We run coating test laboratories for paint makers and build our own equipment for them.
Hand-sprayed panels differ from one operator to the next, so we need a closed, ventilated cabinet that sprays test panels automatically.

1. We need 40 a year. This is a middle-priced product: cost counts, but a repeatable coat counts more.
2. One run must coat flat panels laid over an area of 200 x 350 mm. The operator must be able to watch.
3. Spray speed must be programmable up to 1,000 mm/s and steady over the panels. The spacing between passes must repeat within 0.2 mm.
4. The program sets the nozzle's distance from the panels, from 120 to 260 mm. The spray angle is set by hand, from straight down to 40 degrees, for edges and upright faces.
5. Paint samples are up to 100 ml and change many times a day. No more than 5 ml may stay behind in the feed. Everything that paint wets on its way to the panel must come out without tools. Paint, container and nozzle weigh up to 0.5 kg.
6. Paint is atomised by air. Atomising and fan-shaping pressures must be adjustable with the cabinet shut.
7. Paints hold up to 500 g of solvent a litre. Average vapour in the exhaust must stay under 25% of the lower explosion limit; take that limit as 40 g/m³.
8. Incoming air must be filtered and overspray caught. Filters are changed from the front without tools.
9. Opening any access to the moving axes must stop motion and spray, while extraction runs on.
10. Our laboratories provide 230 V single phase, 2.5 kW at most, on an IEC C19 lead; air at 7 bar, G1/2; and a 200 mm exhaust duct behind the cabinet.
11. Limits over everything that sticks out: 1,550 wide, 1,300 deep, 2,100 mm high, and 450 kg.
12. The maker is a sheet-metal and welding shop with light machining. It cannot mill a welded frame of this size, and there is no budget for moulds or casting patterns.

# The design

## What a repeatable coat asks for

Film thickness follows paint flow, nozzle speed, pass spacing and distance, so each gets its own drive. The fast axis needs run-out beside the panels to reach 1 m/s. Solvent vapour decides the airflow, and small samples decide the feed.

## Keeping mechanism and mist apart

| Choice | Taken | Weighed against it |
|---|---|---|
| Motion | Overhead gantry | A moving table puts its guides under the nozzle, in the overspray. A six-axis arm costs more and offers wrist motion that flat panels don't use. |
| Airflow | Down, from roof to floor | Air drawn to the rear carries mist over the panels behind the nozzle. |
| Paint feed | Syringe pump beside the nozzle | A pressure pot in the base needs a long hose. Just 2 m of 4 mm bore holds 25 ml, a quarter of a sample. |
| Fast axis | Toothed belt | A 16 x 10 ball screw must turn at 6,000 rpm for 1 m/s. With a 13.6 mm root, an 850 mm span and one end fixed, it whips near 3,600 rpm. |

Room air enters the roof, passes two filter mats, then the gantry, then the panels. It leaves through slotted decks, four paint-stop mats and a pan. The bridge therefore runs in the clean inflow.

## Sizing the axes

X is the spray stroke, Y the pass step and Z the nozzle distance. Full travels are 700, 450 and 200 mm. Limit sensors leave about 650, 420 and 194 mm for work. Moving masses are estimates.

| Axis | Drive | Needed | Available, rated / peak |
|---|---|---|---|
| X | 400 W servo, 5:1 gearbox, 24-tooth pulley, 24 mm a motor turn | 14 kg to 1 m/s in 54 mm: 14 x 1² / (2 x 0.054) = 130 N | 290 / 880 N |
| Y | 400 W servo, 16 x 10 ball screw | 30 kg at 1 m/s²: 30 N | 700 / 2,100 N |
| Z | 200 W servo with brake, 16 x 5 ball screw | 6 kg x 9.81 = 59 N | 710 / 2,100 N |

The 54 mm is the tighter run-out, on the right of a 200 mm wide panel area. Stopping X within the 25 mm between limit sensor and buffer takes 14 / (2 x 0.025) = 280 N. Z has a brake because a ball screw can be driven back by the head's weight.

**One Y screw is enough.** It sits at the left, and with the head far right the bridge tries to turn. At 1 m/s² that moment is about 22 N m. Two rails, each with blocks 130 mm apart, take it as 22 / (2 x 0.13) = 85 N a block, small for 15 mm guides. A second screw would need a second motor and synchronising.

**The bridge** is a 60 x 60 x 8 aluminium tube on rails 1,220 mm apart. Its second moment of area is 768,000 mm⁴, so 137 N in the middle bends it 137 x 1,220³ / (48 x 69,000 x 768,000) = 0.10 mm. The 8 mm wall also takes M5 and M6 threads directly. The head hangs in front of one 20 mm rail with two blocks.

**Screw bearings.** Y and Z share one housing design: an angular-contact pair takes thrust at the motor end, and a 6000 bearing supports the far end. Two dowels align each block. One fits a reamed hole and the other a slot pointing at it, so scatter in their spacing cannot stop assembly.

## Straight rails on a welded frame

The frame cannot be milled after welding. Each Y rail therefore lies against a shoulder on a separately routed aluminium pad. The pads bolt to the frame over 1 mm peel shims with 0.05 mm leaves, peeled until both lie in one plane.

## A syringe that leaves as one set

The 47 mm bore has an area of 1,735 mm², and 80 mm of stroke sweeps 139 ml. I limit the fill to 130 ml. A stepper with a Tr8 x 2 screw pushes the plunger.

Barrel, feed tube and nozzle slide in from the front together, held by thumb screws. The feed tube's 3 mm bore holds about 0.5 ml. The pump turns on a 30 mm pin in a slit clamp, from -15 to +45 degrees, with a scale in 5 degree steps and a stop pin.

## Air, vapour and stopping

The dose is capped at 2 mm/s while spraying: 1,735 x 2 = 3.47 ml/s, or 1.74 g/s of solvent. An airflow switch stops spraying below 800 m³/h, which is 0.222 m³/s. The worst average is 1.74 / 0.222 = 7.8 g/m³, 20% of the limit. The fan is rated at 1,000 m³/h. Each time the safety circuit closes, a 20 s purge at 800 m³/h moves 4.4 m³, 4.5 times the space between decks and filter shelf.

A guard lock on the booth door, coded switches on both filter drawers, the selector, the stop button and the airflow switch feed a safety relay. It removes drive torque and drops two contactors in series. Air valves, stepper and Z brake lose power too, while the fan runs on.

**The door waits for the axes.** With the pump tilted to 45 degrees, its stepper comes within about 76 mm of the door's face. A hand at 1.6 m/s would be there in 76 / 1,600 = 0.05 s, so a switch alone is not enough. A spring bolt holds the door, and the relay frees it 2 s after the drives lose torque. Stopping X from 1 m/s in that time takes only 14 x 1 / 2 = 7 N, but over 1 m. From the panel area's right edge it has 79 mm to the bumper, which asks for 14 / (2 x 0.079) = 89 N. Whether the drives' dynamic brakes give that, or the bumper can take the rest of the blow, must be worked out before release. The operator turns the selector off to open the door; without power it stays shut. The drawers need no lock, as each tray fills its slot until the mat is lifted out.

## Pieces and processes

At 40 a year, laser cutting, folding and milling from stock suit nearly everything.

| Pieces | Material | Process and what it asks |
|---|---|---|
| Frame | S235 tube 40 x 40 x 2 | Sawn, jig drilled, welded, door pivot holes reamed in line, powder coated; rivet nuts go in afterwards |
| Hood, doors, front skins | DC01, 1.5 mm | Laser cut, folded, powder coated |
| Screwed side and rear skins | DC01, 1.2 mm | Laser cut flat, powder coated |
| Pan, liners, decks | 304 stainless, 1.2 mm | Laser cut, folded where needed, passivated |
| Gantry pads | 6061 plate | Laser cut, routed on both faces, anodised |
| Bridge | 6061 square tube | Sawn; seats and dowel holes routed |
| Z body | 6061 flat bar, 120 x 40 | Milled, with lead grooves only in the flank that is drilled for the sensors; dowel holes reamed in one set-up |
| Housings, saddles, most pump parts | 6061 | Milled, anodised |
| Pivot screws, idler sleeve | Free-cutting steel | Turned |

Guides, ball screws, motors, gearbox, belt, fan, nozzle, syringe and all controls but the interface board are bought.

## Cables and hoses

One energy chain leads to the bridge and a second to the head, with radii of 75 and 63 mm. The tighter bend gives a 7 mm motor cable at least 58.5 / 7 = 8.4 diameters. Hanging loops continue to the pump, so it can lift and tilt. Regulators and isolator stand outside on the right, within reach when the doors are shut.

## Building from the bottom up

The electrical plate measures 1,170 x 478 mm, but the base's door opening is only 1,110 x 445. The frame is therefore split: the plate drops into the base, then the booth frame is bolted on with eight M10 screws. Pan and liners follow, then pads, Y drive and the bench-built bridge, lowered from above. The hood goes on next, then base doors and skins.

For service, the inlet drawers pull out 654 mm, and the decks lift by finger holes to free the exhaust mats. The left decks come out first, and the right ones then slide left from under the panel grid. Removing the bridge means removing the hood.

## Check against the brief

| Need | Verdict |
|---|---|
| 40 a year, middle price | Processes suit the volume; not costed, so parts and hours must be priced before release |
| 200 x 350 mm area, visible | Met: nozzle travel of 650 x 420 covers it; window 540 x 595 |
| 1,000 mm/s, steady | Force met; speed ripple to be tested |
| Pass spacing within 0.2 mm | To be tested |
| Distance 120 to 260 mm | Missed when tilted: 98 to 292 above the grid with the nozzle upright, but at 40 degrees no nearer to flat panels than 175 |
| Angle to 40 degrees | Missed in part: 45, clamped with a hex key, but the work must then lie at the rear of the grid |
| 100 ml, 5 ml left, no tools | Met: 130 ml, about 1 ml, thumb screws and push-in hoses |
| 0.5 kg carried | Met: Z has 710 N for 59 N |
| Two air pressures, cabinet shut | Met: two regulators outside cover the nozzle's 0.5 to 5 bar from the 7 bar supply |
| Vapour under 25% | Met by calculation at 20%; airflow to be tested with loaded mats |
| Filtering, mats changed from the front | Inlet mats and changing met: drawers pull out and decks lift by hand; overspray capture to be tested |
| Access stops motion and spray | Met in the circuit for door and drawers; screwed skins are fixed guards without switches. The door stays locked for 2 s after the drives lose torque, but X's braking within 79 mm isn't shown yet. Stopping time to be tested |
| 230 V, 2.5 kW, air, duct | Connections met; rated outputs total 1.6 kW, full draw to be tested |
| Size | Met: 1,370 x 1,180 x 1,900, within 1,550 x 1,300 x 2,100 |
| 450 kg | Met on an estimate of 350 kg |
| Shop limits | Met: no moulds, patterns or milling on the welded frame; the Z body is milled from flat bar |

Trade-offs and weak spots:

- **Motors:** they are not explosion-proof. They rely on the clean inflow, purge and airflow switch, which need a formal assessment. All electrics in the booth's air, the dose stepper first, must be types certified for the zone that it sets; these may be bigger and dearer. Only about 10 mm is free above the stepper's knob and the Z motor, so longer ones need a higher hood, for which the height limit leaves 200 mm, and the tilted pump's clearance must then be checked again.
- **Tilt:** at 45 degrees the nozzle swings 191 mm rearwards, and at its lowest it sprays the grid only from 116 mm behind the middle. Work for large angles must lie there, and full flat panels cannot be coated. At 40 degrees the reach still starts 64 mm behind the middle; starting at the area's front edge takes 239 mm more Y travel, and the depth limit leaves 120 mm. The buyer must say whether tilted work may lie at the rear, with flat panels no nearer to the nozzle than 175 mm.
- **Panel grid:** it is 500 mm long, more than the nozzle's 420 mm working travel, so with the nozzle upright its ends are for support only.
- **Thick paint:** 1 bar on the piston takes 174 N, above the stepper's 150 N rating but below its 300 N peak, and piston friction comes on top. Either a stronger stepper goes in, or the paint's pressure must stay below 150 N / 1,735 mm² = 0.86 bar, less that friction. Tests with thick paint must show which.
- **Belt:** its rating must be confirmed against the drive's 880 N peak, although spray moves need only 130 N and a stop at the limit 280 N.
- **Z body:** milling turns three quarters of its flat bar into chips and costs machine time. An extrusion die of its own would serve only 17 m a year.

Still open, and not yet in the model that follows:

- **Holding up release:** certified electrics in the booth and the room for them, the dose stepper's force, X's braking distance, the costing, and the buyer's answer on tilted work.

design.py (build123d, millimetres) builds the pieces and their assembly, and ends with product, the parts list, where each made piece names the folder of its shop programs. Its other words: bodies: what moves as one, the first standing still; joins: how the copies of a body hold; joints: a tree, each at 0 in the pose drawn; stops: copies that meet at the end of a range; loops: pins that close a linkage; couples: gears, screws, belts and cables; cables: drawn only; order: each copy with the way it comes from, and how far; show: about six seconds of the product at work; slings: cloth or cord fast to two bodies; carries: the load of its use; yearly: how many are made in a year; spec: the ratings, loads, sizes and flows of such a product; drives: what moves each axis; tools: tool points with their payload; unit: two parts of one bought reducer or screw. Part 1 of 6:

FILE: design.py
"""Automatic sprayer station: a closed downdraught booth in which an overhead gantry carries a syringe-fed spray nozzle over test panels."""
import math
from contextlib import contextmanager
from functools import cache, wraps

from build123d import *


# ---------------------------------------------------------------- sizes
# Cabinet: x = 0 in the middle, y = 0 on the front face
WIDTH, HEIGHT = 1275, 1900
DEPTH = 1000
BASE_Z, BOOTH_Z, HOOD_Z = 110, 635, 1595
SKIN, COVER, LINER, FLOOR = 1.5, 1.2, 1.2, 2  # sheet thicknesses
BEND_R, SEAM, RETURN = 1.5, 1, 18
HALF = WIDTH / 2

# Frame of square tube
TUBE, TUBE_WALL, TUBE_R = 40, 2, 4
TUBE_FACE, TUBE_IN = TUBE / 2, TUBE / 2 - TUBE_WALL
FRAME_X, INNER_X = HALF - SKIN, HALF - SKIN - TUBE
POST_X, FRONT_Y, REAR_Y, MID_Y = FRAME_X - TUBE_FACE, SKIN + TUBE_FACE, DEPTH - SKIN - TUBE_FACE, DEPTH / 2
INNER_Y0, INNER_Y1 = FRONT_Y + TUBE_FACE, REAR_Y - TUBE_FACE
GANTRY_Z = 1500
BASE_RAILS_Z = (BASE_Z + TUBE_FACE, BOOTH_Z - TUBE_FACE)
BOOTH_RAILS_Z = (BOOTH_Z + TUBE_FACE, HOOD_Z - TUBE_FACE)
SIDE_SCREWS, REAR_SCREWS, CROSS_SCREWS = (-400, 0, 400), (-540, -180, 180, 540), (-400, 0, 400)
FRAME_BOLTS, HOOD_BOLTS, HOOD_PINS = (-330, -110, 110, 330), (-450, -150, 150, 450), (-450, 450)
WAY_D, SIDE_WAY_Y, FRONT_WAY_D, FRONT_WAY_Y, LEAD_WAY_D = 24, 222, 16, 29, 12  # cable ways through the rails
LINER_SCREWS_Z, PAN_SCREW_Z = (950, 1220, 1490), 720
PLATE_RAIL_Y, PAN_RAILS_Y = 352, (300, 800)
FLOOR_Z, FLOOR_FRONT = BASE_Z + TUBE + FLOOR, 34.5
FOOT_PLATE, FOOT_PLATE_T, FOOT_Y, FOOT_D = 105, 10, 70, 70

# Doors
GAP, DOOR_T, DOOR_SWING = 2.5, 20, 110
PIVOT_IN, PIVOT_Y, PIVOT_D, BUSH_D, BUSH_LIP = 17, 11, 8, 11, 0.9  # concealed pivots
HINGE_W, HINGE_T, HINGE_ENDS, PIVOT_HEAD = 16, 8, (12, 10), 13  # the bar that takes pivot and stay
STAY_DOOR, STAY_SILL, STAY_Y, STAY_Z, STAY_T = 140, 430, 27.5, GAP + SKIN + HINGE_T, 3  # a stay's eyes, from the pivot and over the sill
STAY_BLOCK = (-32, 8)
DOOR_W, DOOR_H = 675, 730
DOOR_Z = HOOD_Z - TUBE - GAP - DOOR_H / 2
DOOR_PIVOT_X, JAMB_X = PIVOT_IN - DOOR_W / 2, DOOR_W / 2 + GAP + TUBE_FACE
SILL_Z = DOOR_Z - DOOR_H / 2 - GAP
WINDOW_W, WINDOW_H, WINDOW_R = 540, 595, 45
GASKET, GLASS, PACKING, PACKING_FREE, GLASS_LAP = 3, 6, 3, 4.5, 12
RETAINER_Y = SKIN + GASKET + GLASS + PACKING
RETAINER_SCREWS = [(x, s * (WINDOW_H / 2 + 26)) for x in (-200, 0, 200) for s in (-1, 1)] + [(s * (WINDOW_W / 2 + 26), z) for s in (-1, 1) for z in (-130, 130)]
LATCH_X, LATCH_W, LATCH_H, LATCH_SPINDLE = 305, 22, 76, -4
CAM_Y, CAM_T, CAM_REACH = 27, 4, 32
SWITCH_X, SWITCH_Y, SWITCH_SCREWS = 250, 32, [(-30, 0), (30, 0)]
GUARD_LOCK_Y, GUARD_LOCK_L, GUARD_LOCK_SCREWS = 31, 88, [(-53, 0), (53, 0)]
MAGNET_OFF, MAGNET_SCREWS = 18, [(-12, 0), (12, 0)]
BASE_DOOR_W, BASE_DOOR_H, BASE_DOOR_X, BASE_DOOR_Z = 551, 440, 277, (BASE_Z + BOOTH_Z) / 2
BASE_PIVOT_X = BASE_DOOR_X + BASE_DOOR_W / 2 - PIVOT_IN
PULL_L, PULL_W, PULL_CUP, PULL_SCREWS, PULL_X = 92, 36, (64, 28), (-39, 39), 39
LOCK_DROP, LOCK_D = 65, 19
LOCK_BAR, LOCK_CAM_Y = (40, 5), 27.5
CATCH_X, CATCH_Y, CATCH_SCREWS = 52, 48, [(-20, 0), (20, 0)]

# Hood
HOOD_R, HOOD_LIP = 50, 36
HATCH_W, HATCH_H, HATCH_T, HATCH_X, HATCH_Z = 628, 70, 3, 317, 1739
SHELF_Z = 1712
TRAY_W, TRAY_L, TRAY_H, TRAY_PLAY, MAT_T = 585, 820, 45, 1.5, 25  # filter trays
SHELF_WINDOW_Y, DRAWER_STOPS = (47, 797), [(-90, 705), (90, 705)]
HOOD_LAP = (INNER_Y1 - INNER_Y0 - 4, 40)

# Console
CONSOLE_W, CONSOLE_H, CONSOLE_D, CONSOLE_R, CONSOLE_Z = 270, 510, 100, 45, 1296
CONSOLE_X = HALF - CONSOLE_W / 2
CONSOLE_BOLTS = [(x, s * (CONSOLE_H / 2 - 15)) for x in (-80, 80) for s in (-1, 1)]
CONSOLE_DUCT_X, CONSOLE_DUCT_Z, CONSOLE_DUCT_D = CONSOLE_X - 30, 1100, 30
BEZEL, SCREEN, SCREEN_Z, SCREEN_CUT = (240, 152), (198, 122), 13, (214, 128)
SCREEN_SCREWS = [(x, SCREEN_Z + z) for x in (-113, 113) for z in (-50, 50)]
TOGGLES = [(-60, -103), (60, -103)]
BUTTONS, BUTTON_HOLE = [(x, -158) for x in (-90, -30, 30, 90)], 22.3  # IEC 60947-5-1 holes

# Booth
PAN_Z, DECK_Z, STEP_Y, STEP_Z, STEP_SLOPE = BOOTH_Z + TUBE, 810, 880, 878, 13
SEAL, SEAL_FREE, SEAL_W, POST_SEAL_W, SHINGLE = 4, 6, 8, 26, 25  # foam round the rear liner, and its lap over the step
KICK_Z, KICK_L, KICK = 835, 40, 4  # the front liner's lap into the pan
LEDGE, LEDGE_Y, LEDGE_Z = 25, (INNER_Y0 + LINER, STEP_Y), DECK_Z - LINER - TRAY_H
BEARER_W, BEARER_Y = 80, sum(LEDGE_Y) / 2
BAY = (LEDGE_Y[1] - LEDGE_Y[0] - BEARER_W) / 2
DECK_W, DECK_L, DECK_X, DECKS_Y = 592, 372, 297, (LEDGE_Y[0] + BAY / 2, LEDGE_Y[1] - BAY / 2)
EXHAUST_L, FINGER_D, FINGER_HOLES = DECK_L - 10, 30, [(-180, 0), (180, 0)]
DRAIN_AT, DRAIN_D, PAN_TAP, COLLAR_TAP_Z, TAP_D = (-380, 850), 20, (-270, 720), 662, 6
GRID_W, GRID_L, GRID_T, GRID_BAR, GRID_CELLS = 250, 500, 3, 4, (15, 6)
GRID_X, GRID_Y, GRID_Z, STAND = 130, BEARER_Y, 905, 70
STAND_BOLTS, STAND_GRIP, GRID_SCREWS = [(0, -26), (0, 26)], 47, [(0, -13), (0, 13)]
PANEL, PANELS_X = (58, 330, 0.8), (-48, 26)
LAMP_L, LAMP_Z, LAMP_SCREWS = 420, 1330, (-225, 225)
FAN_Y, FAN_R, FAN_Z, FAN_H, DUCT_D, DUCT_X = 620, 220, 460, 220, 200, 112
FAN_SCREWS = [(x, y) for x in (-110, 110) for y in (-110, 110)]

# Ball screw drive of Y and Z, along its own z from the motor's face, y up from its bed
FLANGE, PILOT, MOTOR_SHAFT = 60, 50, 14  # 60 mm servo flange, four holes on a circle of 70
MOTOR_SCREWS = [(x, y) for x in (-24.75, 24.75) for y in (-24.75, 24.75)]
BED = -FLANGE / 2
HOUSING_L, CAP_T, BUFFER_T, END_T, PAIR_W = 75, 5, 10, 16, 16
HOUSING_BOLTS = [(x, z) for x in (-24, 24) for z in (25, 52)]
CAP_SCREWS = [(x, y) for x in (-19, 19) for y in (-19, 19)]
COVER_SCREWS, COVER_SCREW_S = (-12, 12), 66
SCREW_D, NUT_D, NUT_FLANGE_T = 16, 28, 10  # DIN 69051 nut: flange 48, six holes on 38
NUT_SCREWS = [(19 * math.cos(math.radians(a)), 19 * math.sin(math.radians(a))) for a in (-45, 0, 45, 135, 180, 225)]
BOLT_SINK = 7
DOWEL_D, DOWEL_L, DOWEL_TIGHT = 6, 16, 0.03  # ISO 2338 pins, pressed into one piece for half their length
HOUSING_DOWELS, END_DOWELS = [(-24, 38.5), (24, 38.5)], (-12, 12)
DOWEL_DEEP, DOWEL_FLOAT, DOWEL_PLAY = DOWEL_L / 2 + 1, 1, 0.04  # the second dowel of each pair has a slot, with room along it and across (finish milled, +-0.02)

# Linear guides: rail width, height, hole pitch, screw, depth of its seat; block width, height, hole spacing across
GUIDE_12, GUIDE_15, GUIDE_20 = (12, 8, 25, 3, 4.5, 27, 13, 20), (15, 12.5, 60, 4, 5.3, 34, 24, 26), (20, 17.5, 60, 5, 8.5, 44, 30, 32)

# Y axis
BRIDGE_Y, Y_RANGE, Y_LEAD = 600, (-195, 255), 10
PAD_T, PAD_Y, PAD_OUT, PAD_IN, PAD_SHOULDER, SHIM = 10, (295, 955), FRAME_X - 2, (505, 590), 1.5, 1
PAD_BOLT_X, PAD_BOLTS = 625, (-180, 0, 180, 430)  # along the beam, from its middle
PAD_Z = GANTRY_Z + SHIM + PAD_T
Y_RAIL_X, Y_RAIL_Y, Y_RAIL_L, Y_BLOCKS, Y_BLOCK_HOLES = 610, 630, 640, (-65, 65), (-13, 13)
Y_SCREW_X, Y_SCREW_Z, NUT_BLOCK_L = -540, PAD_Z - BED, 40
Y_NUT_S = BRIDGE_Y - PAD_Y[0] + NUT_BLOCK_L / 2
Y_END_S = Y_NUT_S + NUT_FLANGE_T + Y_RANGE[1] + BUFFER_T
Y_END_BOLTS, NUT_BOLTS = (-24, 24), [(-23, 10), (23, 10)]
Y_OVERRUN, X_OVERRUN = 15, 25  # from a limit sensor to its buffer
Y_SENSORS = [(Y_SCREW_X, y) for y in (BRIDGE_Y - NUT_BLOCK_L / 2 + Y_RANGE[0] + Y_OVERRUN, 450, PAD_Y[0] + Y_END_S - BUFFER_T - Y_OVERRUN)]
SENSOR_W, SENSOR_L, SENSOR_H = 15, 31.5, 8
SADDLE_W, SADDLE_L, SADDLE_Z = 44, 190, PAD_Z + GUIDE_15[6]
SADDLE_SCREWS = [(x, b + y) for x in (-13, 13) for b in Y_BLOCKS for y in Y_BLOCK_HOLES]
SADDLE_BOLTS = [(x, y) for x in (-12, 12) for y in (-16, 16)]
SADDLE_DOWEL_D, SADDLE_DOWELS = 8, [(0, -16), (0, 16)]
CHAIN_W, CHAIN_H, CHAIN_PITCH, CHAIN_FOOT, CHAIN_END, CHAIN_SCREWS = 50, 28, 25, 20, 15, (-14, 14)
Y_BEND, X_BEND = 75, 63  # the chains' radii: over 8 diameters for the innermost motor cable
Y_CHAIN_X, Y_CHAIN_FIXED, Y_CHAIN_LOOP, Y_TRAY_SCREWS = -478, 630, 385, [(-522, y) for y in (425, 625, 835)]

# X axis
BEAM, BEAM_WALL, BEAM_R, BEAM_L, BEAM_Z = 60, 8, 1, 1260, 1600
BEAM_FACE = BEAM / 2
RAIL_SEAT, RAIL_SEAT_R, BEAM_SEAT, BEAM_SEAT_X = 1, 6, 0.5, 505  # milled seats of the X rail, and of saddles and nut block
X_RANGE, X_RAIL_X, X_RAIL_L, X_BLOCKS, X_BLOCK_HOLES = (-340, 360), 120, 870, (70, 150), (-18, 18)
PULLEY_X, IDLER_X, BELT_Z, BELT_Y = -550, 600, 1656, BRIDGE_Y - 16
PULLEY_TEETH, BELT_PITCH, PULLEY_D, BELT_W, BELT_T, GEAR_RATIO = 24, 5, 37, 15, 1.7, 5  # HTD 5M
BRACKET_T, GEARBOX_L = 10, 85
BRACKET_BOLTS = [(x, z) for x in (-22, 22) for z in (-12, 12)]
GEARBOX_SCREWS = [(x, z) for x in (-18.4, 18.4) for z in (-18.4, 18.4)]  # four M5 on a circle of 52
IDLER_BOLTS, IDLER_SIDES, IDLER_TRAVEL = [(0, -11), (0, 11)], (-14, 22), (-8, 3)  # the idler comes in to take the belt, and goes out to tension it
STOP_T, STOP_D, STOP_BOLTS, BUMPER_AT, TENSION_AT = 15, 46, (-12, 6), (-36, -3), (-6, 21)
TOP_STOP_L, TOP_STOP_H, TOP_STOP_Y, TOP_STOP_BOLTS, TOP_BUMPER_Z = 50, 35, 2.5, (-40, -20), 25
HUB_AT = (-400, 14)
GUARD_X, GUARD_Y, GUARD_LIP, GUARD_SCREWS = (-330, 560), (-46, 0), (9, 5), [(x, -12) for x in (-290, -30, 230, 490)]
X_CHAIN_Y, X_CHAIN_FIXED, X_CHAIN_LOOP, X_TRAY_X, X_TRAY_SCREWS = BRIDGE_Y + 61, 120, 325, (-430, 560), (-380, 60, 510)
X_TRAY_SCREW_Z = 8

# Head
HEAD_T, HEAD_X, HEAD_Z, HEAD_TIP, HEAD_KNEE = 12, (30, 190), (1298, 1674), 146, 1566
HEAD_Y = BRIDGE_Y - BEAM_FACE + RAIL_SEAT - GUIDE_20[6] - HEAD_T
HEAD_SCREWS = [(b + x, BEAM_Z + z) for b in X_BLOCKS for x in X_BLOCK_HOLES for z in (-16, 16)]
MOUNT_X, MOUNT_TOP, MOUNT_BOLTS_Z = 110, 1560, (1320, 1390, 1460, 1530)
MOUNT_HOLES_Z = (1305, 1395, 1485)  # tapped holes in the mount's front edge
ARM_W, ARM_Z, ARM_BOLTS_Z = 44, (1640, BELT_Z + PULLEY_D / 2), 1657
ARM_BOLTS, BELT_SCREWS = (-12, 12), [(x, y) for x in (-14, 14) for y in (-13, 13)]
ARM_RELIEF_W, ARM_RELIEF = 24, 5  # over the teeth of the belt's return run
ARM_REACH = (MOUNT_X - ARM_W / 2 + X_RANGE[0], MOUNT_X + ARM_W / 2 + X_RANGE[1])
TOP_STOP_X, STOP_X = ARM_REACH[0] - BUFFER_T, HEAD_X[1] + X_RANGE[1] + BUFFER_T + STOP_T / 2
X_SENSORS = [(x, HUB_AT[1]) for x in (ARM_REACH[0] + X_OVERRUN, -165, ARM_REACH[1] - X_OVERRUN)]

# Z axis, in the frame of its drive: z runs down, y to the left, x to the front
Z_RANGE, Z_LEAD, Z_SCREW_Y, Z_TOP, Z_BODY_L = (-180, 20), 5, 440, 1592, 420
Z_SIDES, Z_FLOOR, Z_WALL, Z_RIM = (-72, 38), 8, 6, -2
Z_SCREW_X = MOUNT_X - Z_FLOOR + BED
SLIDE_S, SLIDE_L, WING, LEG, CARRIAGE_Y = 157, 94, (-1, 9), 10, (33, 41)
WING_X = (Z_SIDES[0] - 1 - LEG, Z_SIDES[1] + 1 + LEG)
Z_END_S, Z_END_BOLTS = Z_BODY_L - END_T, (-46, 24)
Z_RAIL_X, Z_RAIL_S, Z_RAIL_L, Z_BLOCKS = -46, 232, 340, (-24, 24)
SLIDE_SCREWS = [(Z_RAIL_X + x, z) for x in (-13, 13) for z in Z_BLOCKS]
LEG_SCREWS = [(x, z) for x in (WING_X[0] + LEG / 2, WING_X[1] - LEG / 2) for z in (-35, 35)]
BODY_SCREWS = [(x, s) for x in (-20, 20) for s in (105, 185, 270)]
Z_SENSORS, FLAG_SCREWS = [(-20, 112), (-20, 352)], [(20, -6), (20, 6)]

# Tilt and syringe pump
TILT_RANGE, TILT_SIDE = (-15, 45), sum(Z_SIDES) / 2  # between its stops the pump clears the bridge at every height
TICK_STEP, TICK_W, TICK_DEEP, TICK_R, TICK_L = 5, 1, 0.3, 45.5, (2.5, 1)  # the tilt's scale, every third tick long
TILT_Y, TILT_Z, TILT_X = Z_SCREW_Y - TILT_SIDE, Z_TOP - SLIDE_S, Z_SCREW_X - CARRIAGE_Y[1]
TILT_FLANGE, TILT_FLANGE_T, TILT_PIN, CLAMP_W, CLAMP_H, CLAMP_Y = 94, 10, 30, 37, 60, (-42, 25)
TILT_SCREWS, TILT_STOP_R, PINCH_Y = [(x, y) for x in (-26, 26) for y in (-26, 26)], 22.5, -29
CLAMP_X = TILT_X - TILT_FLANGE_T - CLAMP_W / 2
CLAMP_BOLTS = [(x, z) for x in (-9, 9) for z in (-22, 22)]
PUMP_X, PUMP_W, PUMP_T, PUMP_BACK, PUMP_TOP = -51, 80, 10, 62, 1620
PUMP_Y = TILT_Y + CLAMP_Y[1] - PUMP_BACK
SYRINGE_D, SYRINGE_Z, SYRINGE_L = 50, 1302, 150
SEAT_Z, TONGUE_W, TONGUE_Z, FORK_T, SEAT_FRONT = (1222, 1326), 52, 1192, 12, -8
FORK_Z, FORK_RIGHT, THUMB_Z, THUMB_L = SYRINGE_Z + SYRINGE_L - FORK_T, 30, 1314, 16
SEAT_BOLTS = [(x, z) for x in (-25, 25) for z in (1240, 1290)]
FORK_BOLTS = [(x, FORK_Z + FORK_T / 2) for x in (-25, 15)]
GUN_W, GUN_D, GUN_Z, GUN_PORTS, NOZZLE_Z = 30, 22, 1203, (-8, 8), 1180
GUN_PLAY, GUN_SEAT_R, TONGUE_BACK = 0.2, 5.5, 23
DOSE_RANGE, DOSE_LEAD, DOSE_SCREW_Y, PUSHER_Z, PUSHER_T, PUSHER_W = (-20, 60), 2, 28, 1535, 15, 64
DOSE_RAIL_Z, DOSE_RAIL_L, DOSE_BLOCK_Z, DOSE_BLOCK_HOLES = 1545, 145, 1520, (-7.5, 7.5)
PUSHER_SCREWS = [(x, DOSE_BLOCK_Z + z) for x in (-10, 10) for z in DOSE_BLOCK_HOLES]
KEEPER_SCREWS, DOSE_NUT_SCREWS = [(-26, 0), (26, 0)], [(-8, DOSE_SCREW_Y), (8, DOSE_SCREW_Y)]
PUSHER_FRONT, PUSHER_LOW, PUSHER_WALL, PUSHER_RAMP, RAMP_ANGLE = -14, -29, 9, 2, 30
KNOB_D, KNOB_Z, KNOB_SHAFT, KNOB_FLAT = 20, (41, 51), 5, 2  # over the stepper's face
STEPPER_SCREWS = [(x, DOSE_SCREW_Y + y) for x in (-15.5, 15.5) for y in (-15.5, 15.5)]  # NEMA 17
HOSES_X, HOSE_CLIPS = -11, [(-23, 1350), (-23, 1560)]
TOP_T, TOP_BOLTS, DOSE_BUMPER, DOSE_SENSOR = 8, [(-22, PUMP_BACK + PUMP_T / 2), (22, PUMP_BACK + PUMP_T / 2)], (0, -4), (-26, 1592)

# Electrical plate and what is on it, as (x, z)
PLATE_W, PLATE_T, PLATE_LIP = 1170, 2, 36
PLATE_Y = PLATE_RAIL_Y - TUBE_FACE - PLATE_T
PLATE_DUCTS, PLATE_DUCT_D = [(Y_CHAIN_X, 545), (-290, 440), (520, 215)], 60
DIN_X, DIN_Z, DIN_L, DIN_SCREWS = 110, 250, 620, (-290, -100, 100, 290)  # EN 60715 rail, 35 x 7.5
SERVO_DRIVES, STEPPER_DRIVER, INVERTER, MAINS_FILTER = [(x, 470) for x in (60, 140, 220)], (-20, 470), (340, 470), (480, 380)
BOARD_AT, BOARD, BOARD_T, BOARD_LIFT = (-160, 450), (150, 100), 1.6, 10
BOARD_HOLES = [(x, y) for x in (-70, 70) for y in (-45, 45)]
BOARD_PORTS = {**{name: (x, 40) for name, x in (("air", -54), ("Y 1", -36), ("Y 2", -18), ("Y 3", 0), ("X", 22), ("head", 47))},
               **{name: (x, -40) for name, x in (("supply", -54), ("safe", -41), ("valve 1", -28), ("valve 2", -8), ("brake", 12), ("lamp 1", 32), ("lamp 2", 46))}, "PLC": (63, 0)}
VALVES, PRESSURE_SWITCH, AIRFLOW_SWITCH, EARTH_AT = (-400, 430), (-530, 440), (PLATE_DUCTS[1][0], 260), (450, 190)
FLOOR_EARTH, BOOTH_EARTH = (372, 250), (540, BOOTH_RAILS_Z[0])
Y_CHAIN_Z = BEAM_Z - BEAM_FACE - 2 * Y_BEND
LINER_DUCT, SHELF_DUCT = (Y_CHAIN_X, Y_CHAIN_Z + CHAIN_H / 2), (Y_CHAIN_X - 17, 940)
LINER_LEAD = (SHELF_DUCT[0], 1525)

# Service plate in the booth's right side, as (y from the side's middle, z)
SERVICE_W, SERVICE_T, SERVICE_LIP, SERVICE_WINDOW, SERVICE_Z = 340, 2, 14, (300, 500), 1010
AIR_FILTER, REGULATORS = (80, 1130), [(-20, 1100), (-100, 1100)]
ISOLATOR_AT, INLET_AT, SERVICE_EARTH = (-70, 930), (-70, 800), (-20, 800)

# Metric threads: pitch, clearance hole, counterbore
PITCH = {3: 0.5, 4: 0.7, 5: 0.8, 6: 1, 8: 1.25, 10: 1.5, 16: 2}
CLEAR = {3: 3.4, 4: 4.5, 5: 5.5, 6: 6.6, 8: 9, 10: 11}
SINK = {3: 6.5, 4: 8, 5: 10, 6: 11}
BEARING_SEAT = 25.99  # M7, for a 6000 bearing
G_HALF, G_HALF_PITCH = 20.955, 1.814  # G1/2, ISO 228
CLINCH_HOLE, STUD_HOLE, STANDOFF_HOLE = {4: 5.35, 6: 8.65}, 5.95, 4.15  # self-clinching parts
LEAD_IN, TRAVEL = 0.5, 80

TUBE_STEEL, SHEET_STEEL, STAINLESS, ALU = "mild steel S235", "steel DC01", "stainless steel 304", "aluminium 6061-T6"
GREY, CHAMPAGNE, SILVER = "#bebbb6 paint", "#b39c6c anodised aluminium", "anodised aluminium"

# ---------------------------------------------------------------- features
WAY = {"+x": (1, 0, 0), "-x": (-1, 0, 0), "+y": (0, 1, 0), "-y": (0, -1, 0), "+z": (0, 0, 1), "-z": (0, 0, -1)}
FACING = {"+x": Rot(0, 90, 0), "-x": Rot(0, -90, 0), "+y": Rot(-90, 0, 0), "-y": Rot(90, 0, 0), "+z": Rot(0, 0, 0), "-z": Rot(180, 0, 0)}
CENTRE, CUT = [(0, 0)], Mode.SUBTRACT
PIECES, THREADS = {}, []


def piece(name, **facts):
    """Enters a piece in the parts list, with the threads that its features cut."""
    def enter(build):
        PIECES[name] = facts

        @cache
        @wraps(build)
        def make():
            THREADS.clear()
            part = build()
            if THREADS:
                facts["threads"] = list(THREADS)
            return part
        make.name = name
        return make
    return enter


def made(name, material, finish, **facts):
    return piece(name, folder=name.lower().replace(" ", "_"), material=material, finish=finish, **facts)


def bought(name, what, finish, grams=None, **facts):
    return piece(name, bought=what, finish=finish, **({"grams": grams} if grams else {}), **facts)


def xyz(axis, a, spot):
    """The point at a along an axis; the spot holds the other two coordinates in their order."""
    u, v = spot
    return {"x": (a, u, v), "y": (u, a, v), "z": (u, v, a)}[axis]


def both(size, middle=0):
    return middle - size / 2, middle + size / 2


def row(count, pitch, middle=0):
    return [middle + (k - (count - 1) / 2) * pitch for k in range(count)]


def across(axis, a):
    return {"x": Plane.YZ.offset(a), "y": Plane.XZ.offset(-a), "z": Plane.XY.offset(a)}[axis]


def pad(sketch, axis, a, b, mode=Mode.ADD):
    """Extrudes a sketch from a to b along an axis."""
    extrude(across(axis, a) * sketch, amount=b - a, dir=WAY["+" + axis], mode=mode)


def rectangles(w, h, r=0, spots=CENTRE):
    with BuildSketch() as s:
        with Locations(*spots):
            RectangleRounded(w, h, r) if r else Rectangle(w, h)
    return s.sketch


def slots(length, width, spots, angle=0):
    with BuildSketch() as s:
        with Locations(*spots):
            SlotOverall(length, width, rotation=angle)
    return s.sketch


def hexagon(flats):
    with BuildSketch() as s:
        RegularPolygon(flats / 2, 6, major_radius=False)
    return s.sketch


def outline(corners):
    """A polygon; a third number rounds that corner."""
    with BuildSketch() as s:
        with BuildLine():
            Polyline(*[c[:2] for c in corners], close=True)
        make_face()
        for u, v, r in [c for c in corners if len(c) > 2]:
            fillet(s.vertices().sort_by_distance((u, v, 0))[0], r)
    return s.sketch


def block(x, y, z, mode=Mode.ADD):
    with Locations(tuple(sum(span) / 2 for span in (x, y, z))):
        Box(*(abs(b - a) for a, b in (x, y, z)), mode=mode)


def rod(d, axis, a, b, spots=CENTRE, mode=Mode.ADD):
    with Locations(*[Pos(*xyz(axis, (a + b) / 2, s)) * FACING["+" + axis] for s in spots]):
        Cylinder(d / 2, abs(b - a), mode=mode)


def turned(profile, mode=Mode.ADD):
    """Revolves a half section of (radius, z) about z."""
    revolve(Plane.XZ * outline(profile), Axis.Z, mode=mode)


def fold(axis, span, line, t, radii={}):
    """Bent sheet along an axis: line is one face with sharp corners, and the metal lies to its left."""
    points = [Vector(*p) for p in line]
    ways = [(b - a).normalized() for a, b in zip(points, points[1:])]
    left = [Vector(-w.Y, w.X) for w in ways]
    near, far = [line[0]], [tuple(points[0] + left[0] * t)[:2]]
    for k in range(1, len(line) - 1):
        r, to_left = radii.get(k, max(BEND_R, t)), ways[k - 1].cross(ways[k]).Z > 0
        mitre = points[k] + (left[k - 1] + left[k]) * (t / (1 + left[k - 1].dot(left[k])))
        near.append((*line[k], r + t * to_left))
        far.append((mitre.X, mitre.Y, r + t * (not to_left)))
    pad(outline([*near, line[-1], tuple(points[-1] + left[-1] * t)[:2], *far[::-1]]), axis, *span)


def flat_of(size, t):
    """The span of a tray's bottom between its bends."""
    return both(size - 2 * (max(BEND_R, t) + t))


def tray(w, l, h, t):
    """A tray on z = 0 with four walls."""
    for axis, along, wide in (("y", l, w), ("x", w, l)):
        fold(axis, flat_of(along, t), [(-wide / 2, h), (-wide / 2, 0), (wide / 2, 0), (wide / 2, h)], t)


def thread(d, axis, a, b, spots=CENTRE, male=False, pitch=None):
    THREADS.extend({"male": male, "d": d, "pitch": pitch or PITCH[d], "from": xyz(axis, a, s), "to": xyz(axis, b, s)} for s in spots)


def holes(kind, d, axis, a, b, spots, blind=False):
    """Holes from the face at a to b: drill, tap, ream, counterbore, countersink, recess or seat."""
    way = math.copysign(1, b - a)
    if kind != "countersink":
        rod(d, axis, a, b, spots, CUT)
    if kind == "tap":
        thread(d, axis, a, b, spots)
        if blind:
            rod(d - PITCH[d], axis, b, b + 3 * PITCH[d] * way, spots, CUT)
    if kind in ("seat", "countersink"):
        mouth, deep = (d / 2 + LEAD_IN, LEAD_IN) if kind == "seat" else (d / 2, abs(b - a))
        with Locations(*[Pos(*xyz(axis, a, s)) * FACING["+-"[way < 0] + axis] for s in spots]):
            Cone(mouth, mouth - deep, deep, align=(Align.CENTER, Align.CENTER, Align.MIN), mode=CUT)


def drill(d, axis, a, b, spots=CENTRE, blind=False):
    holes("drill", d, axis, a, b, spots, blind)


def tap(m, axis, a, b, spots=CENTRE, blind=False):
    holes("tap", m, axis, a, b, spots, blind)


def counterbore(m, axis, a, b, deep, spots):
    holes("drill", CLEAR[m], axis, a, b, spots)
    holes("counterbore", SINK[m], axis, a, a + math.copysign(deep, b - a), spots, True)


def countersink(m, axis, a, b, spots):
    """For an ISO 10642 head."""
    holes("drill", CLEAR[m], axis, a, b, spots)
    holes("countersink", 2.24 * m + 0.04, axis, a, a + math.copysign(1.12 * m - CLEAR[m] / 2 + 0.1, b - a), spots, True)


def seat(d, axis, a, b, spots=CENTRE, blind=False):
    """A bore to H7 with its lead-in."""
    holes("seat", d, axis, a, b, spots, blind)


def recess(d, axis, a, b, spots=CENTRE, blind=False):
    holes("recess", d, axis, a, b, spots, blind)


def rail_holes(guide, length, middle=0):
    return row(int((length - 20) // guide[2]) + 1, guide[2], middle)


# ---------------------------------------------------------------- frame
def tube(axis, length):
    pad(rectangles(TUBE, TUBE, TUBE_R), axis, *both(length))
    pad(rectangles(2 * TUBE_IN, 2 * TUBE_IN, TUBE_R - TUBE_WALL), axis, *both(length), CUT)


def wall(sign):
    """One wall of the tube, from outside in."""
    return sign * TUBE_FACE, sign * TUBE_IN


def cable_ways(spots, d=WAY_D):
    for sign in (1, -1):
        drill(d, "z", *wall(sign), spots)


FRONT_WAYS = [(CONSOLE_DUCT_X + x, FRONT_WAY_Y - FRONT_Y) for x in (-10, 10)]
SIDE_WAYS = [(0, y) for y in both(2 * (MID_Y - SIDE_WAY_Y))]


# Rivet nuts in each tube: thread, wall and places
BOOTH_MID, JAMB_MID = (BOOTH_Z + HOOD_Z) / 2, (PAN_Z + HOOD_Z - TUBE) / 2
SIDE_NUTS, REAR_NUTS = (5, "+x", [(y, 0) for y in SIDE_SCREWS]), (5, "+y", [(x, 0) for x in REAR_SCREWS])
RIVET_NUTS = {"Foot rail": [SIDE_NUTS], "Joint rail": [SIDE_NUTS], "Gantry beam": [SIDE_NUTS, (5, "-x", SIDE_NUTS[2])], "Rear rail": [REAR_NUTS], "Rear head rail": [REAR_NUTS],
              "Cross rail": [(5, "+z", [(x, 0) for x in CROSS_SCREWS])], "Bearer": [(6, "+z", [(GRID_X + x, y) for x, y in STAND_BOLTS])],
              "Rear post": [(5, "-x", [(0, z - BOOTH_MID) for z in LINER_SCREWS_Z])],
              "Door jamb": [(5, "+y", [(0, z - JAMB_MID) for z in (PAN_SCREW_Z, *LINER_SCREWS_Z)])],
              "Booth head rail": [(4, "-z", [(SWITCH_X + x, GUARD_LOCK_Y - FRONT_Y) for x, _ in GUARD_LOCK_SCREWS])]}


def nut_seats(m, way, spots):
    face, inside = wall(sum(WAY[way]))
    drill(m + 2, way[1], face, inside, spots)
    holes("countersink", m + 4, way[1], face, (face + inside) / 2, spots, True)


def nut_holes(name):
    for nuts in RIVET_NUTS[name]:
        nut_seats(*nuts)


def side_rail(name):
    tube("y", INNER_Y1 - INNER_Y0)
    nut_holes(name)


def long_rail(name):
    tube("x", 2 * INNER_X)
    nut_holes(name)


BASE_PIVOTS = [(s * BASE_PIVOT_X, PIVOT_Y - FRONT_Y) for s in (-1, 1)]
DOOR_PIVOT = [(DOOR_PIVOT_X, PIVOT_Y - FRONT_Y)]
SWITCH_WAY_Z = HOOD_Z - TUBE - 20
KEEPER_W, KEEPER_T, KEEPER_L, KEEPER_RAMP = 12, 5, 20, 60


@made("Base post", TUBE_STEEL, GREY)
def make_base_post():
    with BuildPart() as p:
        tube("z", BOOTH_Z - BASE_Z)
    return p.part


@made("Front post", TUBE_STEEL, GREY)
def make_front_post():
    with BuildPart() as p:
        tube("z", HOOD_Z - BOOTH_Z)
    return p.part


@made("Rear post", TUBE_STEEL, GREY)
def make_rear_post():
    with BuildPart() as p:
        tube("z", HOOD_Z - BOOTH_Z)
        nut_holes("Rear post")
    return p.part


@made("Foot rail", TUBE_STEEL, GREY)
def make_foot_rail():
    with BuildPart() as p:
        side_rail("Foot rail")
        drill(18, "z", *wall(-1), [(0, s * (MID_Y - FOOT_Y)) for s in (-1, 1)])
    return p.part


@made("Joint rail", TUBE_STEEL, GREY)
def make_joint_rail():
    with BuildPart() as p:
        side_rail("Joint rail")
        drill(WAY_D, "z", *wall(1), [(0, y) for y in FRAME_BOLTS])  # for the socket
        drill(CLEAR[10], "z", *wall(-1), [(0, y) for y in FRAME_BOLTS])
        cable_ways(SIDE_WAYS)
    return p.part


@made("Gantry beam", TUBE_STEEL, GREY)
def make_gantry_beam():
    """Drawn upside down. On the right it lies end for end, so the pad's holes are drilled both ways."""
    with BuildPart() as p:
        side_rail("Gantry beam")
        cable_ways(SIDE_WAYS[:1])
        nut_seats(6, "-z", [(PAD_BOLT_X - POST_X, y) for y in (-PAD_BOLTS[-1], *PAD_BOLTS)])
    return p.part


@made("Rear rail", TUBE_STEEL, GREY)
def make_rear_rail():
    with BuildPart() as p:
        long_rail("Rear rail")
    return p.part


@made("Rear head rail", TUBE_STEEL, GREY)
def make_rear_head_rail():
    with BuildPart() as p:
        long_rail("Rear head rail")
        drill(CLEAR[6], "z", *wall(1), [(x, 0) for x in HOOD_BOLTS])
        drill(14, "z", *wall(-1), [(x, 0) for x in HOOD_BOLTS])
    return p.part


@made("Cross rail", TUBE_STEEL, GREY)
def make_cross_rail():
    with BuildPart() as p:
        long_rail("Cross rail")
    return p.part


@made("Carrying rail", TUBE_STEEL, GREY)
def make_carrying_rail():
    """Two lie under the pan, and one under the fan."""
    with BuildPart() as p:
        tube("x", 2 * INNER_X)
    return p.part


@made("Base sill rail", TUBE_STEEL, GREY)
def make_base_sill_rail():
    with BuildPart() as p:
        tube("x", 2 * INNER_X)
        holes("ream", BUSH_D, "z", *wall(1), BASE_PIVOTS)
    return p.part


@made("Base head rail", TUBE_STEEL, GREY)
def make_base_head_rail():
    with BuildPart() as p:
        tube("x", 2 * INNER_X)
        holes("ream", BUSH_D, "z", *wall(-1), BASE_PIVOTS)
        cable_ways(FRONT_WAYS, FRONT_WAY_D)
    return p.part


@made("Booth sill rail", TUBE_STEEL, GREY)
def make_booth_sill_rail():
    with BuildPart() as p:
        tube("x", 2 * INNER_X)
        cable_ways(FRONT_WAYS, FRONT_WAY_D)
    return p.part


@made("Booth head rail", TUBE_STEEL, GREY)
def make_booth_head_rail():
    with BuildPart() as p:
        long_rail("Booth head rail")
        holes("ream", BUSH_D, "z", *wall(-1), DOOR_PIVOT)
        drill(7, "z", *wall(1), [(x, 0) for x in HOOD_PINS])
    return p.part


@made("Door jamb", TUBE_STEEL, GREY)
def make_door_jamb():
    with BuildPart() as p:
        tube("z", HOOD_Z - TUBE - PAN_Z)
        nut_holes("Door jamb")
        drill(LEAD_WAY_D, "x", TUBE_FACE, -TUBE_FACE, [(FRONT_WAY_Y - FRONT_Y, SWITCH_WAY_Z - JAMB_MID)])
    return p.part


@made("Door sill", TUBE_STEEL, GREY)
def make_door_sill():
    with BuildPart() as p:
        tube("x", DOOR_W + 2 * GAP)
        holes("ream", BUSH_D, "z", *wall(1), DOOR_PIVOT)
    return p.part


@made("Latch keeper", TUBE_STEEL, GREY)
def make_latch_keeper():
    """Its ramps draw the door in."""
    ramp = KEEPER_T * math.tan(math.radians(KEEPER_RAMP))
    with BuildPart() as p:
        pad(outline([(0, -KEEPER_L / 2), (0, KEEPER_L / 2), (-KEEPER_T, KEEPER_L / 2 + ramp), (-KEEPER_T, -KEEPER_L / 2 - ramp)]), "x", -KEEPER_W, 0)
    return p.part


@made("Lock bar", TUBE_STEEL, GREY)
def make_lock_bar():
    """It stands behind the gap between the base doors, and the lock's cam turns in behind it."""
    with BuildPart() as p:
        pad(rectangles(*LOCK_BAR), "z", *both(BOOTH_Z - BASE_Z - 2 * TUBE))
    return p.part


@made("Foot plate", TUBE_STEEL, GREY)
def make_foot_plate():
    """The origin is under the cabinet's corner."""
    with BuildPart() as p:
        pad(rectangles(FOOT_PLATE, FOOT_PLATE, 5, [(FOOT_PLATE / 2, FOOT_PLATE / 2)]), "z", *both(FOOT_PLATE_T))
        tap(16, "z", *both(-FOOT_PLATE_T), [(TUBE_FACE, FOOT_Y - SKIN)])
    return p.part


def gantry_pad(side, inner):
    """The origin is under the middle of the Y rail, which is pushed against the shoulder."""
    x0, x1 = sorted((side * (PAD_OUT - Y_RAIL_X), side * (inner - Y_RAIL_X)))
    top, ends = PAD_T + PAD_SHOULDER, [y - Y_RAIL_Y for y in PAD_Y]
    pad(rectangles(x1 - x0, ends[1] - ends[0], 3, [((x0 + x1) / 2, sum(ends) / 2)]), "z", 0, top)
    block((side * GUIDE_15[0] / 2, side * (inner - Y_RAIL_X)), ends, (PAD_T, top), CUT)
    counterbore(6, "z", top, 0, BOLT_SINK, [(side * (PAD_BOLT_X - Y_RAIL_X), MID_Y + y - Y_RAIL_Y) for y in PAD_BOLTS])
    tap(4, "z", PAD_T, 0, [(0, y) for y in rail_holes(GUIDE_15, Y_RAIL_L)])


def drive_dowels(end_s):
    return HOUSING_DOWELS + [(x, end_s + END_T / 2) for x in END_DOWELS]


@made("Drive pad", ALU, SILVER)
def make_drive_pad():
    x, y = Y_SCREW_X + Y_RAIL_X, PAD_Y[0] - Y_RAIL_Y
    with BuildPart() as p:
        gantry_pad(-1, PAD_IN[0])
        tap(5, "z", PAD_T, 0, [(x + u, y + s) for u, s in HOUSING_BOLTS] + [(x + u, y + Y_END_S + END_T / 2) for u in Y_END_BOLTS])
        holes("ream", DOWEL_D - DOWEL_TIGHT, "z", PAD_T, 0, [(x + u, y + s) for u, s in drive_dowels(Y_END_S)])
        tap(5, "z", PAD_T, 0, [(u + Y_RAIL_X, v - Y_RAIL_Y) for u, v in Y_TRAY_SCREWS])
        tap(3, "z", PAD_T, 0, [(x, v - Y_RAIL_Y) for _, v in Y_SENSORS])
    return p.part


@made("Idler pad", ALU, SILVER)
def make_idler_pad():
    with BuildPart() as p:
        gantry_pad(1, PAD_IN[1])
    return p.part


@bought("Pad shim", "laminated peel shim 32 x 40 x 1, leaves of 0.05", "stainless steel", material=STAINLESS)
def make_pad_shim():
    """Peeled until both pads lie in one plane on the welded frame."""
    with BuildPart() as p:
        pad(rectangles(TUBE - 2 * TUBE_R, 40, 1), "z", 0, SHIM)
        drill(7, "z", SHIM, 0, [(PAD_BOLT_X - POST_X, 0)])
    return p.part


CATCH_NUTS = [(s * CATCH_X + x, CATCH_Y) for s in (-1, 1) for x, _ in CATCH_SCREWS]


@made("Floor", SHEET_STEEL, GREY)
def make_floor():
    x, notch, front, rear = POST_X, INNER_X - 1, FLOOR_FRONT - MID_Y, REAR_Y - MID_Y
    half = [(notch, front), (notch, INNER_Y0 + 1 - MID_Y), (x, INNER_Y0 + 1 - MID_Y), (x, INNER_Y1 - 1 - MID_Y), (notch, INNER_Y1 - 1 - MID_Y), (notch, rear)]
    with BuildPart() as p:
        pad(outline(half + [(-u, v) for u, v in half[::-1]]), "z", 0, FLOOR)
        drill(10, "z", FLOOR, 0, [(u, PLATE_RAIL_Y - MID_Y) for u in CROSS_SCREWS])
        drill(CLINCH_HOLE[6], "z", FLOOR, 0, [(u, v + FAN_Y - MID_Y) for u, v in FAN_SCREWS])
        drill(CLINCH_HOLE[4], "z", FLOOR, 0, [(u, v - MID_Y) for u, v in CATCH_NUTS])
        drill(STUD_HOLE, "z", FLOOR, 0, [(FLOOR_EARTH[0], FLOOR_EARTH[1] - MID_Y)])
    return p.part


# ---------------------------------------------------------------- skins
def front_skin(z0, z1):
    fold("z", (z0, z1), [(-HALF, RETURN), (-HALF, 0), (HALF, 0), (HALF, RETURN)], SKIN)


@made("Base front", SHEET_STEEL, GREY)
def make_base_front():
    with BuildPart() as p:
        front_skin(BASE_Z - BASE_DOOR_Z, BOOTH_Z - SEAM - BASE_DOOR_Z)
        pad(rectangles(2 * (BASE_DOOR_X + GAP) + BASE_DOOR_W, BASE_DOOR_H + 2 * GAP, 1), "y", 0, SKIN, CUT)
    return p.part


@made("Booth front", SHEET_STEEL, GREY)
def make_booth_front():
    with BuildPart() as p:
        front_skin(BOOTH_Z + SEAM - DOOR_Z, HOOD_Z - SEAM - DOOR_Z)
        pad(rectangles(DOOR_W + 2 * GAP, DOOR_H + 2 * GAP, 1), "y", 0, SKIN, CUT)
        drill(7, "y", 0, SKIN, [(CONSOLE_X + x, CONSOLE_Z + z - DOOR_Z) for x, z in CONSOLE_BOLTS])
        drill(CONSOLE_DUCT_D, "y", 0, SKIN, [(CONSOLE_DUCT_X, CONSOLE_DUCT_Z - DOOR_Z)])
    return p.part


BASE_SIDE_SCREWS = [(y, z - BASE_Z) for y in SIDE_SCREWS for z in BASE_RAILS_Z]
BOOTH_SIDE_SCREWS = [(y, z - BOOTH_Z) for y in SIDE_SCREWS for z in (BOOTH_RAILS_Z[0], GANTRY_Z - TUBE_FACE)]
BASE_REAR_SCREWS = [(x, z - BASE_Z) for x in REAR_SCREWS for z in BASE_RAILS_Z]
BOOTH_REAR_SCREWS = [(x, z - BOOTH_Z) for x in REAR_SCREWS for z in BOOTH_RAILS_Z]


def cover(axis, span, high, screws):
    """A screwed skin"""
    pad(rectangles(span[1] - span[0], high - 2 * SEAM, 1, [(sum(span) / 2, high / 2)]), axis, *both(COVER))
    drill(7, axis, *both(COVER), screws)


@made("Base side", SHEET_STEEL, GREY)
def make_base_side():
    with BuildPart() as p:
        cover("x", (RETURN + SEAM - MID_Y, MID_Y), BOOTH_Z - BASE_Z, BASE_SIDE_SCREWS)
    return p.part


@made("Booth side", SHEET_STEEL, GREY)
def make_booth_side():
    with BuildPart() as p:
        cover("x", (RETURN + SEAM - MID_Y, MID_Y), HOOD_Z - BOOTH_Z, BOOTH_SIDE_SCREWS)
    return p.part


@made("Service side", SHEET_STEEL, GREY)
def make_service_side():
    """It comes off over the service plate's controls"""
    with BuildPart() as p:
        cover("x", (RETURN + SEAM - MID_Y, MID_Y), HOOD_Z - BOOTH_Z, BOOTH_SIDE_SCREWS)
        pad(rectangles(*SERVICE_WINDOW, 10, [(0, SERVICE_Z - BOOTH_Z)]), "x", *both(COVER), CUT)
    return p.part


@made("Base back", SHEET_STEEL, GREY)
def make_base_back():
    with BuildPart() as p:
        cover("y", both(2 * FRAME_X - SEAM), BOOTH_Z - BASE_Z, BASE_REAR_SCREWS)
        drill(DUCT_D + 4, "y", *both(COVER), [(DUCT_X, FAN_Z - BASE_Z)])
        pad(slots(120, 5, [(u, v - BASE_Z) for u in (-330, -190) for v in row(10, 14, 480)]), "y", *both(COVER), CUT)
    return p.part


@made("Booth back", SHEET_STEEL, GREY)
def make_booth_back():
    with BuildPart() as p:
        cover("y", both(2 * FRAME_X - SEAM), HOOD_Z - BOOTH_Z, BOOTH_REAR_SCREWS)
    return p.part


# ---------------------------------------------------------------- hood
HOOD_H = HEIGHT - HOOD_Z
HOOD_NUTS, HOOD_STUDS = [(x, REAR_Y) for x in HOOD_BOLTS], [(x, FRONT_Y) for x in HOOD_PINS]
DRAWERS, DRAWERS_X = ("left hatch", "right hatch"), (-HATCH_X, HATCH_X)
DRAWER_OUT = DRAWER_STOPS[0][1] - 7 / 2 - SHELF_WINDOW_Y[0]  # an M4 head is 7 across
DRAWER_CATCH, DRAWER_SWITCH = (0, TRAY_L + CATCH_Y - SKIN), (-120, TRAY_L + SWITCH_Y - SKIN)
SHELF_NUTS = [(d + x + u, y) for d in DRAWERS_X for (x, y), screws in ((DRAWER_CATCH, CATCH_SCREWS), (DRAWER_SWITCH, SWITCH_SCREWS)) for u, _ in screws]


@made("Hood", SHEET_STEEL, GREY)
def make_hood():
    """Band, rounded front, roof and back in one sheet."""
    with BuildPart() as p:
        fold("x", both(2 * FRAME_X), [(DEPTH - HOOD_LIP, 0), (DEPTH, 0), (DEPTH, HOOD_H), (0, HOOD_H), (0, 0), (HOOD_LIP, 0)], SKIN, {3: HOOD_R - SKIN})
        pad(rectangles(TRAY_W + 2 * TRAY_PLAY + 1, TRAY_H + 2, 1, [(x, SHELF_Z + TRAY_H / 2 - HOOD_Z) for x in DRAWERS_X]), "y", 0, SKIN, CUT)
        air_inlets = [(d + x, y) for d in DRAWERS_X for x in row(3, 180) for y in row(14, 44, MID_Y - 20)]
        pad(slots(160, 11, air_inlets), "z", HOOD_H - SKIN, HOOD_H, CUT)
        drill(CLINCH_HOLE[6], "z", 0, SKIN, HOOD_NUTS)
        drill(STUD_HOLE, "z", 0, SKIN, HOOD_STUDS)
    return p.part


@made("Hood end", SHEET_STEEL, GREY)
def make_hood_end():
    with BuildPart() as p:
        pad(outline([(0, 0, 3), (DEPTH, 0, 3), (DEPTH, HOOD_H, 3), (0, HOOD_H, HOOD_R)]), "x", *both(SKIN))
    return p.part


@made("Hood lap", SHEET_STEEL, GREY)
def make_hood_lap():
    """It closes the seam behind the side skin's top edge against unfiltered air"""
    with BuildPart() as p:
        pad(rectangles(*HOOD_LAP, 3), "x", *both(SKIN))
    return p.part


@made("Filter shelf", SHEET_STEEL, GREY)
def make_filter_shelf():
    """Its top is z = 0"""
    with BuildPart() as p:
        fold("y", (SKIN, DEPTH - SKIN), [(-FRAME_X, 18), (-FRAME_X, -SKIN), (FRAME_X, -SKIN), (FRAME_X, 18)], SKIN)
        pad(rectangles(TRAY_W - 40, SHELF_WINDOW_Y[1] - SHELF_WINDOW_Y[0], 10, [(x, sum(SHELF_WINDOW_Y) / 2) for x in DRAWERS_X]), "z", -SKIN, 0, CUT)
        drill(CLINCH_HOLE[4], "z", 0, -SKIN, SHELF_NUTS)
        drill(LEAD_WAY_D, "z", 0, -SKIN, [SHELF_DUCT])
    return p.part


@made("Drawer guide", SHEET_STEEL, GREY)
def make_drawer_guide():
    """A Z section with its web on x = 0"""
    top = TRAY_H + 0.5
    with BuildPart() as p:
        fold("y", both(TRAY_L - 20), [(-16, top), (0, top), (0, 0), (17, 0)], SKIN)
    return p.part


def tray_windows(rows, pitch, y, t):
    pad(rectangles(165, pitch - 15, 8, [(u, v) for u in row(3, 180) for v in row(rows, pitch, y)]), "z", 0, t, CUT)

@made("Inlet tray", SHEET_STEEL, GREY)
def make_inlet_tray():
    """The hatch is its front wall. Two screw heads under it meet the front edge of the shelf's window, and stop it"""
    with BuildPart() as p:
        fold("y", (0, TRAY_L - SKIN - BEND_R), [(-TRAY_W / 2, TRAY_H - 1), (-TRAY_W / 2, 0), (TRAY_W / 2, 0), (TRAY_W / 2, TRAY_H - 1)], SKIN)
        fold("x", flat_of(TRAY_W, SKIN), [(0, 0), (TRAY_L, 0), (TRAY_L, TRAY_H - 1)], SKIN)
        tray_windows(4, 190, TRAY_L / 2 + 10, SKIN)
        drill(CLINCH_HOLE[4], "z", SKIN, 0, DRAWER_STOPS)
    return p.part


def pull_opening(spot, upright, t):
    x, z = spot
    size = (PULL_CUP[0] + 0.5, PULL_CUP[1] + 0.5)
    pad(rectangles(*(size[::-1] if upright else size), 1, [spot]), "y", 0, t, CUT)
    drill(CLEAR[3], "y", 0, t, [(x, z + s) if upright else (x + s, z) for s in PULL_SCREWS])


@made("Hatch", SHEET_STEEL, GREY)
def make_hatch():
    with BuildPart() as p:
        pad(outline([(-HATCH_W / 2, -HATCH_H / 2, 10), (HATCH_W / 2, -HATCH_H / 2, 10), (HATCH_W / 2, HATCH_H / 2, 3), (-HATCH_W / 2, HATCH_H / 2, 3)]), "y", 0, HATCH_T)
        pull_opening((0, 0), False, HATCH_T)
    return p.part


@bought("Inlet mat", "polyester ceiling filter mat F5, 580 x 795 x 25", "white felt", 250, material="felt")
def make_inlet_mat():
    with BuildPart() as p:
        block(both(TRAY_W - 5), (22, TRAY_L - 3), (0, MAT_T))
    return p.part


# ---------------------------------------------------------------- doors
def door_leaf(w, h, pivot_x):
    """A tray with its face on y = 0, and holes for its pivots."""
    fold("z", flat_of(h, SKIN), [(-w / 2, DOOR_T), (-w / 2, 0), (w / 2, 0), (w / 2, DOOR_T)], SKIN)
    fold("x", flat_of(w, SKIN), [(DOOR_T, h / 2), (0, h / 2), (0, -h / 2), (DOOR_T, -h / 2)], SKIN)
    for s in (-1, 1):
        drill(CLEAR[PIVOT_D], "z", s * h / 2, s * (h / 2 - SKIN), [(pivot_x, PIVOT_Y)])


def window(more):
    return rectangles(WINDOW_W + 2 * more, WINDOW_H + 2 * more, WINDOW_R + more)


@made("Booth door", SHEET_STEEL, GREY)
def make_booth_door():
    with BuildPart() as p:
        door_leaf(DOOR_W, DOOR_H, DOOR_PIVOT_X)
        pad(window(0), "y", 0, SKIN, CUT)
        pad(rectangles(LATCH_W - 3.5, LATCH_H - 7.5, 1, [(LATCH_X, 0)]), "y", 0, SKIN, CUT)
    return p.part


@made("Left door", SHEET_STEEL, GREY)
def make_left_door():
    with BuildPart() as p:
        door_leaf(BASE_DOOR_W, BASE_DOOR_H, BASE_DOOR_X - BASE_PIVOT_X)
        pull_opening((BASE_DOOR_X - PULL_X, 0), True, SKIN)
    return p.part


@made("Right door", SHEET_STEEL, GREY)
def make_right_door():
    x = PULL_X - BASE_DOOR_X
    with BuildPart() as p:
        door_leaf(BASE_DOOR_W, BASE_DOOR_H, BASE_PIVOT_X - BASE_DOOR_X)
        pull_opening((x, 0), True, SKIN)
        with BuildSketch(Plane.XZ):
            with Locations((x, -LOCK_DROP)):
                Circle(LOCK_D / 2 + 0.15)
                Rectangle(16.3, 30, mode=Mode.INTERSECT)
        extrude(amount=-SKIN, mode=CUT)
    return p.part


@made("Door strip", SHEET_STEEL, GREY)
def make_door_strip():
    """Welded to the left door, it reaches behind the right one, so that one lock holds both"""
    with BuildPart() as p:
        pad(rectangles(24, BASE_DOOR_H - 10, 3), "y", 0, SKIN)
    return p.part


@made("Hinge bar", TUBE_STEEL, GREY)
def make_hinge_bar():
    """Welded into a door's flange, it leads the stay's pull to the pivot, which is the origin"""
    with BuildPart() as p:
        block((-HINGE_ENDS[0], STAY_DOOR + HINGE_ENDS[1]), both(HINGE_W), both(HINGE_T))
        tap(10, "z", *both(-HINGE_T))
        tap(6, "z", *both(-HINGE_T), [(STAY_DOOR, 0)])
    return p.part


STAY = "telescopic door stay with friction brake and end buffer, 290 to 500 between its eyes, 1000 N"
STAY_SHUT = math.hypot(STAY_SILL - STAY_DOOR, STAY_Y - PIVOT_Y)
STAY_OPEN = (STAY_SILL - STAY_DOOR * math.cos(math.radians(DOOR_SWING)), STAY_Y - PIVOT_Y + STAY_DOOR * math.sin(math.radians(DOOR_SWING)))
STAY_TRAVEL, STAY_PIN = math.hypot(*STAY_OPEN) - STAY_SHUT, 24


@bought("Stay sleeve", STAY, "zinc steel", 110)
def make_stay_sleeve():
    """Its eye is the origin; the slot's end stops the door"""
    end = STAY_SHUT - 14
    with BuildPart() as p:
        pad(slots(30, 16, [(7, 0)]), "z", 0, STAY_T)
        block((10, end), both(17), (-1.5, STAY_T + 1.5))
        block((15, end), both(14.2), (-0.1, STAY_T + 0.1), CUT)
        block((STAY_PIN - 3, STAY_PIN + STAY_TRAVEL + 3), both(6.2), (STAY_T, STAY_T + 1.5), CUT)
        drill(8.2, "z", 0, STAY_T)
    return p.part


@bought("Stay bar", STAY, "zinc steel", 90)
def make_stay_bar():
    with BuildPart() as p:
        block((17, STAY_SHUT), both(14), (0, STAY_T))
        rod(14, "z", 0, STAY_T, [(STAY_SHUT, 0)])
        block(both(6, STAY_PIN), both(6), (STAY_T, STAY_T + 1.5))
        drill(8.2, "z", 0, STAY_T, [(STAY_SHUT, 0)])
    return p.part


@bought("Stay screw", "hexagon shoulder screw for a door stay, shoulder 8 x 3.3, M6 x 6", "zinc steel", 6)
def make_stay_screw():
    with BuildPart() as p:
        rod(6, "z", -6, 0)
        rod(8, "z", 0, STAY_T + 0.3)
        pad(hexagon(13), "z", STAY_T + 0.3, STAY_T + 3.3)
        thread(6, "z", 0, -6, male=True)
    return p.part


@made("Stay block", TUBE_STEEL, GREY)
def make_stay_block():
    """Welded along the sill, it spreads the stay's pull"""
    with BuildPart() as p:
        block(STAY_BLOCK, both(STAY_Z), both(STAY_Z))
        tap(6, "z", *both(-STAY_Z))
    return p.part


@bought("Window", "toughened safety glass 564 x 619 x 6, corners R57", "clear", material="glass")
def make_window():
    with BuildPart() as p:
        pad(window(GLASS_LAP), "y", 0, GLASS)
    return p.part


def window_ring(inner, outer, t):
    pad(window(outer), "y", 0, t)
    pad(window(inner), "y", 0, t, CUT)


@made("Window gasket", "rubber EPDM", "grey rubber")
def make_window_gasket():
    with BuildPart() as p:
        window_ring(1, GLASS_LAP + 3, GASKET)
    return p.part


@made("Window packing", "foam", "grey rubber")
def make_window_packing():
    """Closed-cell EPDM, drawn at its free thickness: the retainer squeezes it by a third against the glass"""
    with BuildPart() as p:
        window_ring(3, GLASS_LAP + 6, PACKING_FREE)
    return p.part


@made("Window retainer", SHEET_STEEL, GREY)
def make_window_retainer():
    with BuildPart() as p:
        pad(rectangles(WINDOW_W + 68, WINDOW_H + 68, 30), "y", 0, SKIN)
        pad(window(3), "y", 0, SKIN, CUT)
        pad(rectangles(30, LATCH_H + 30, 4, [(LATCH_X + 1, 0)]), "y", 0, SKIN, CUT)
        drill(5, "y", 0, SKIN, RETAINER_SCREWS)
    return p.part
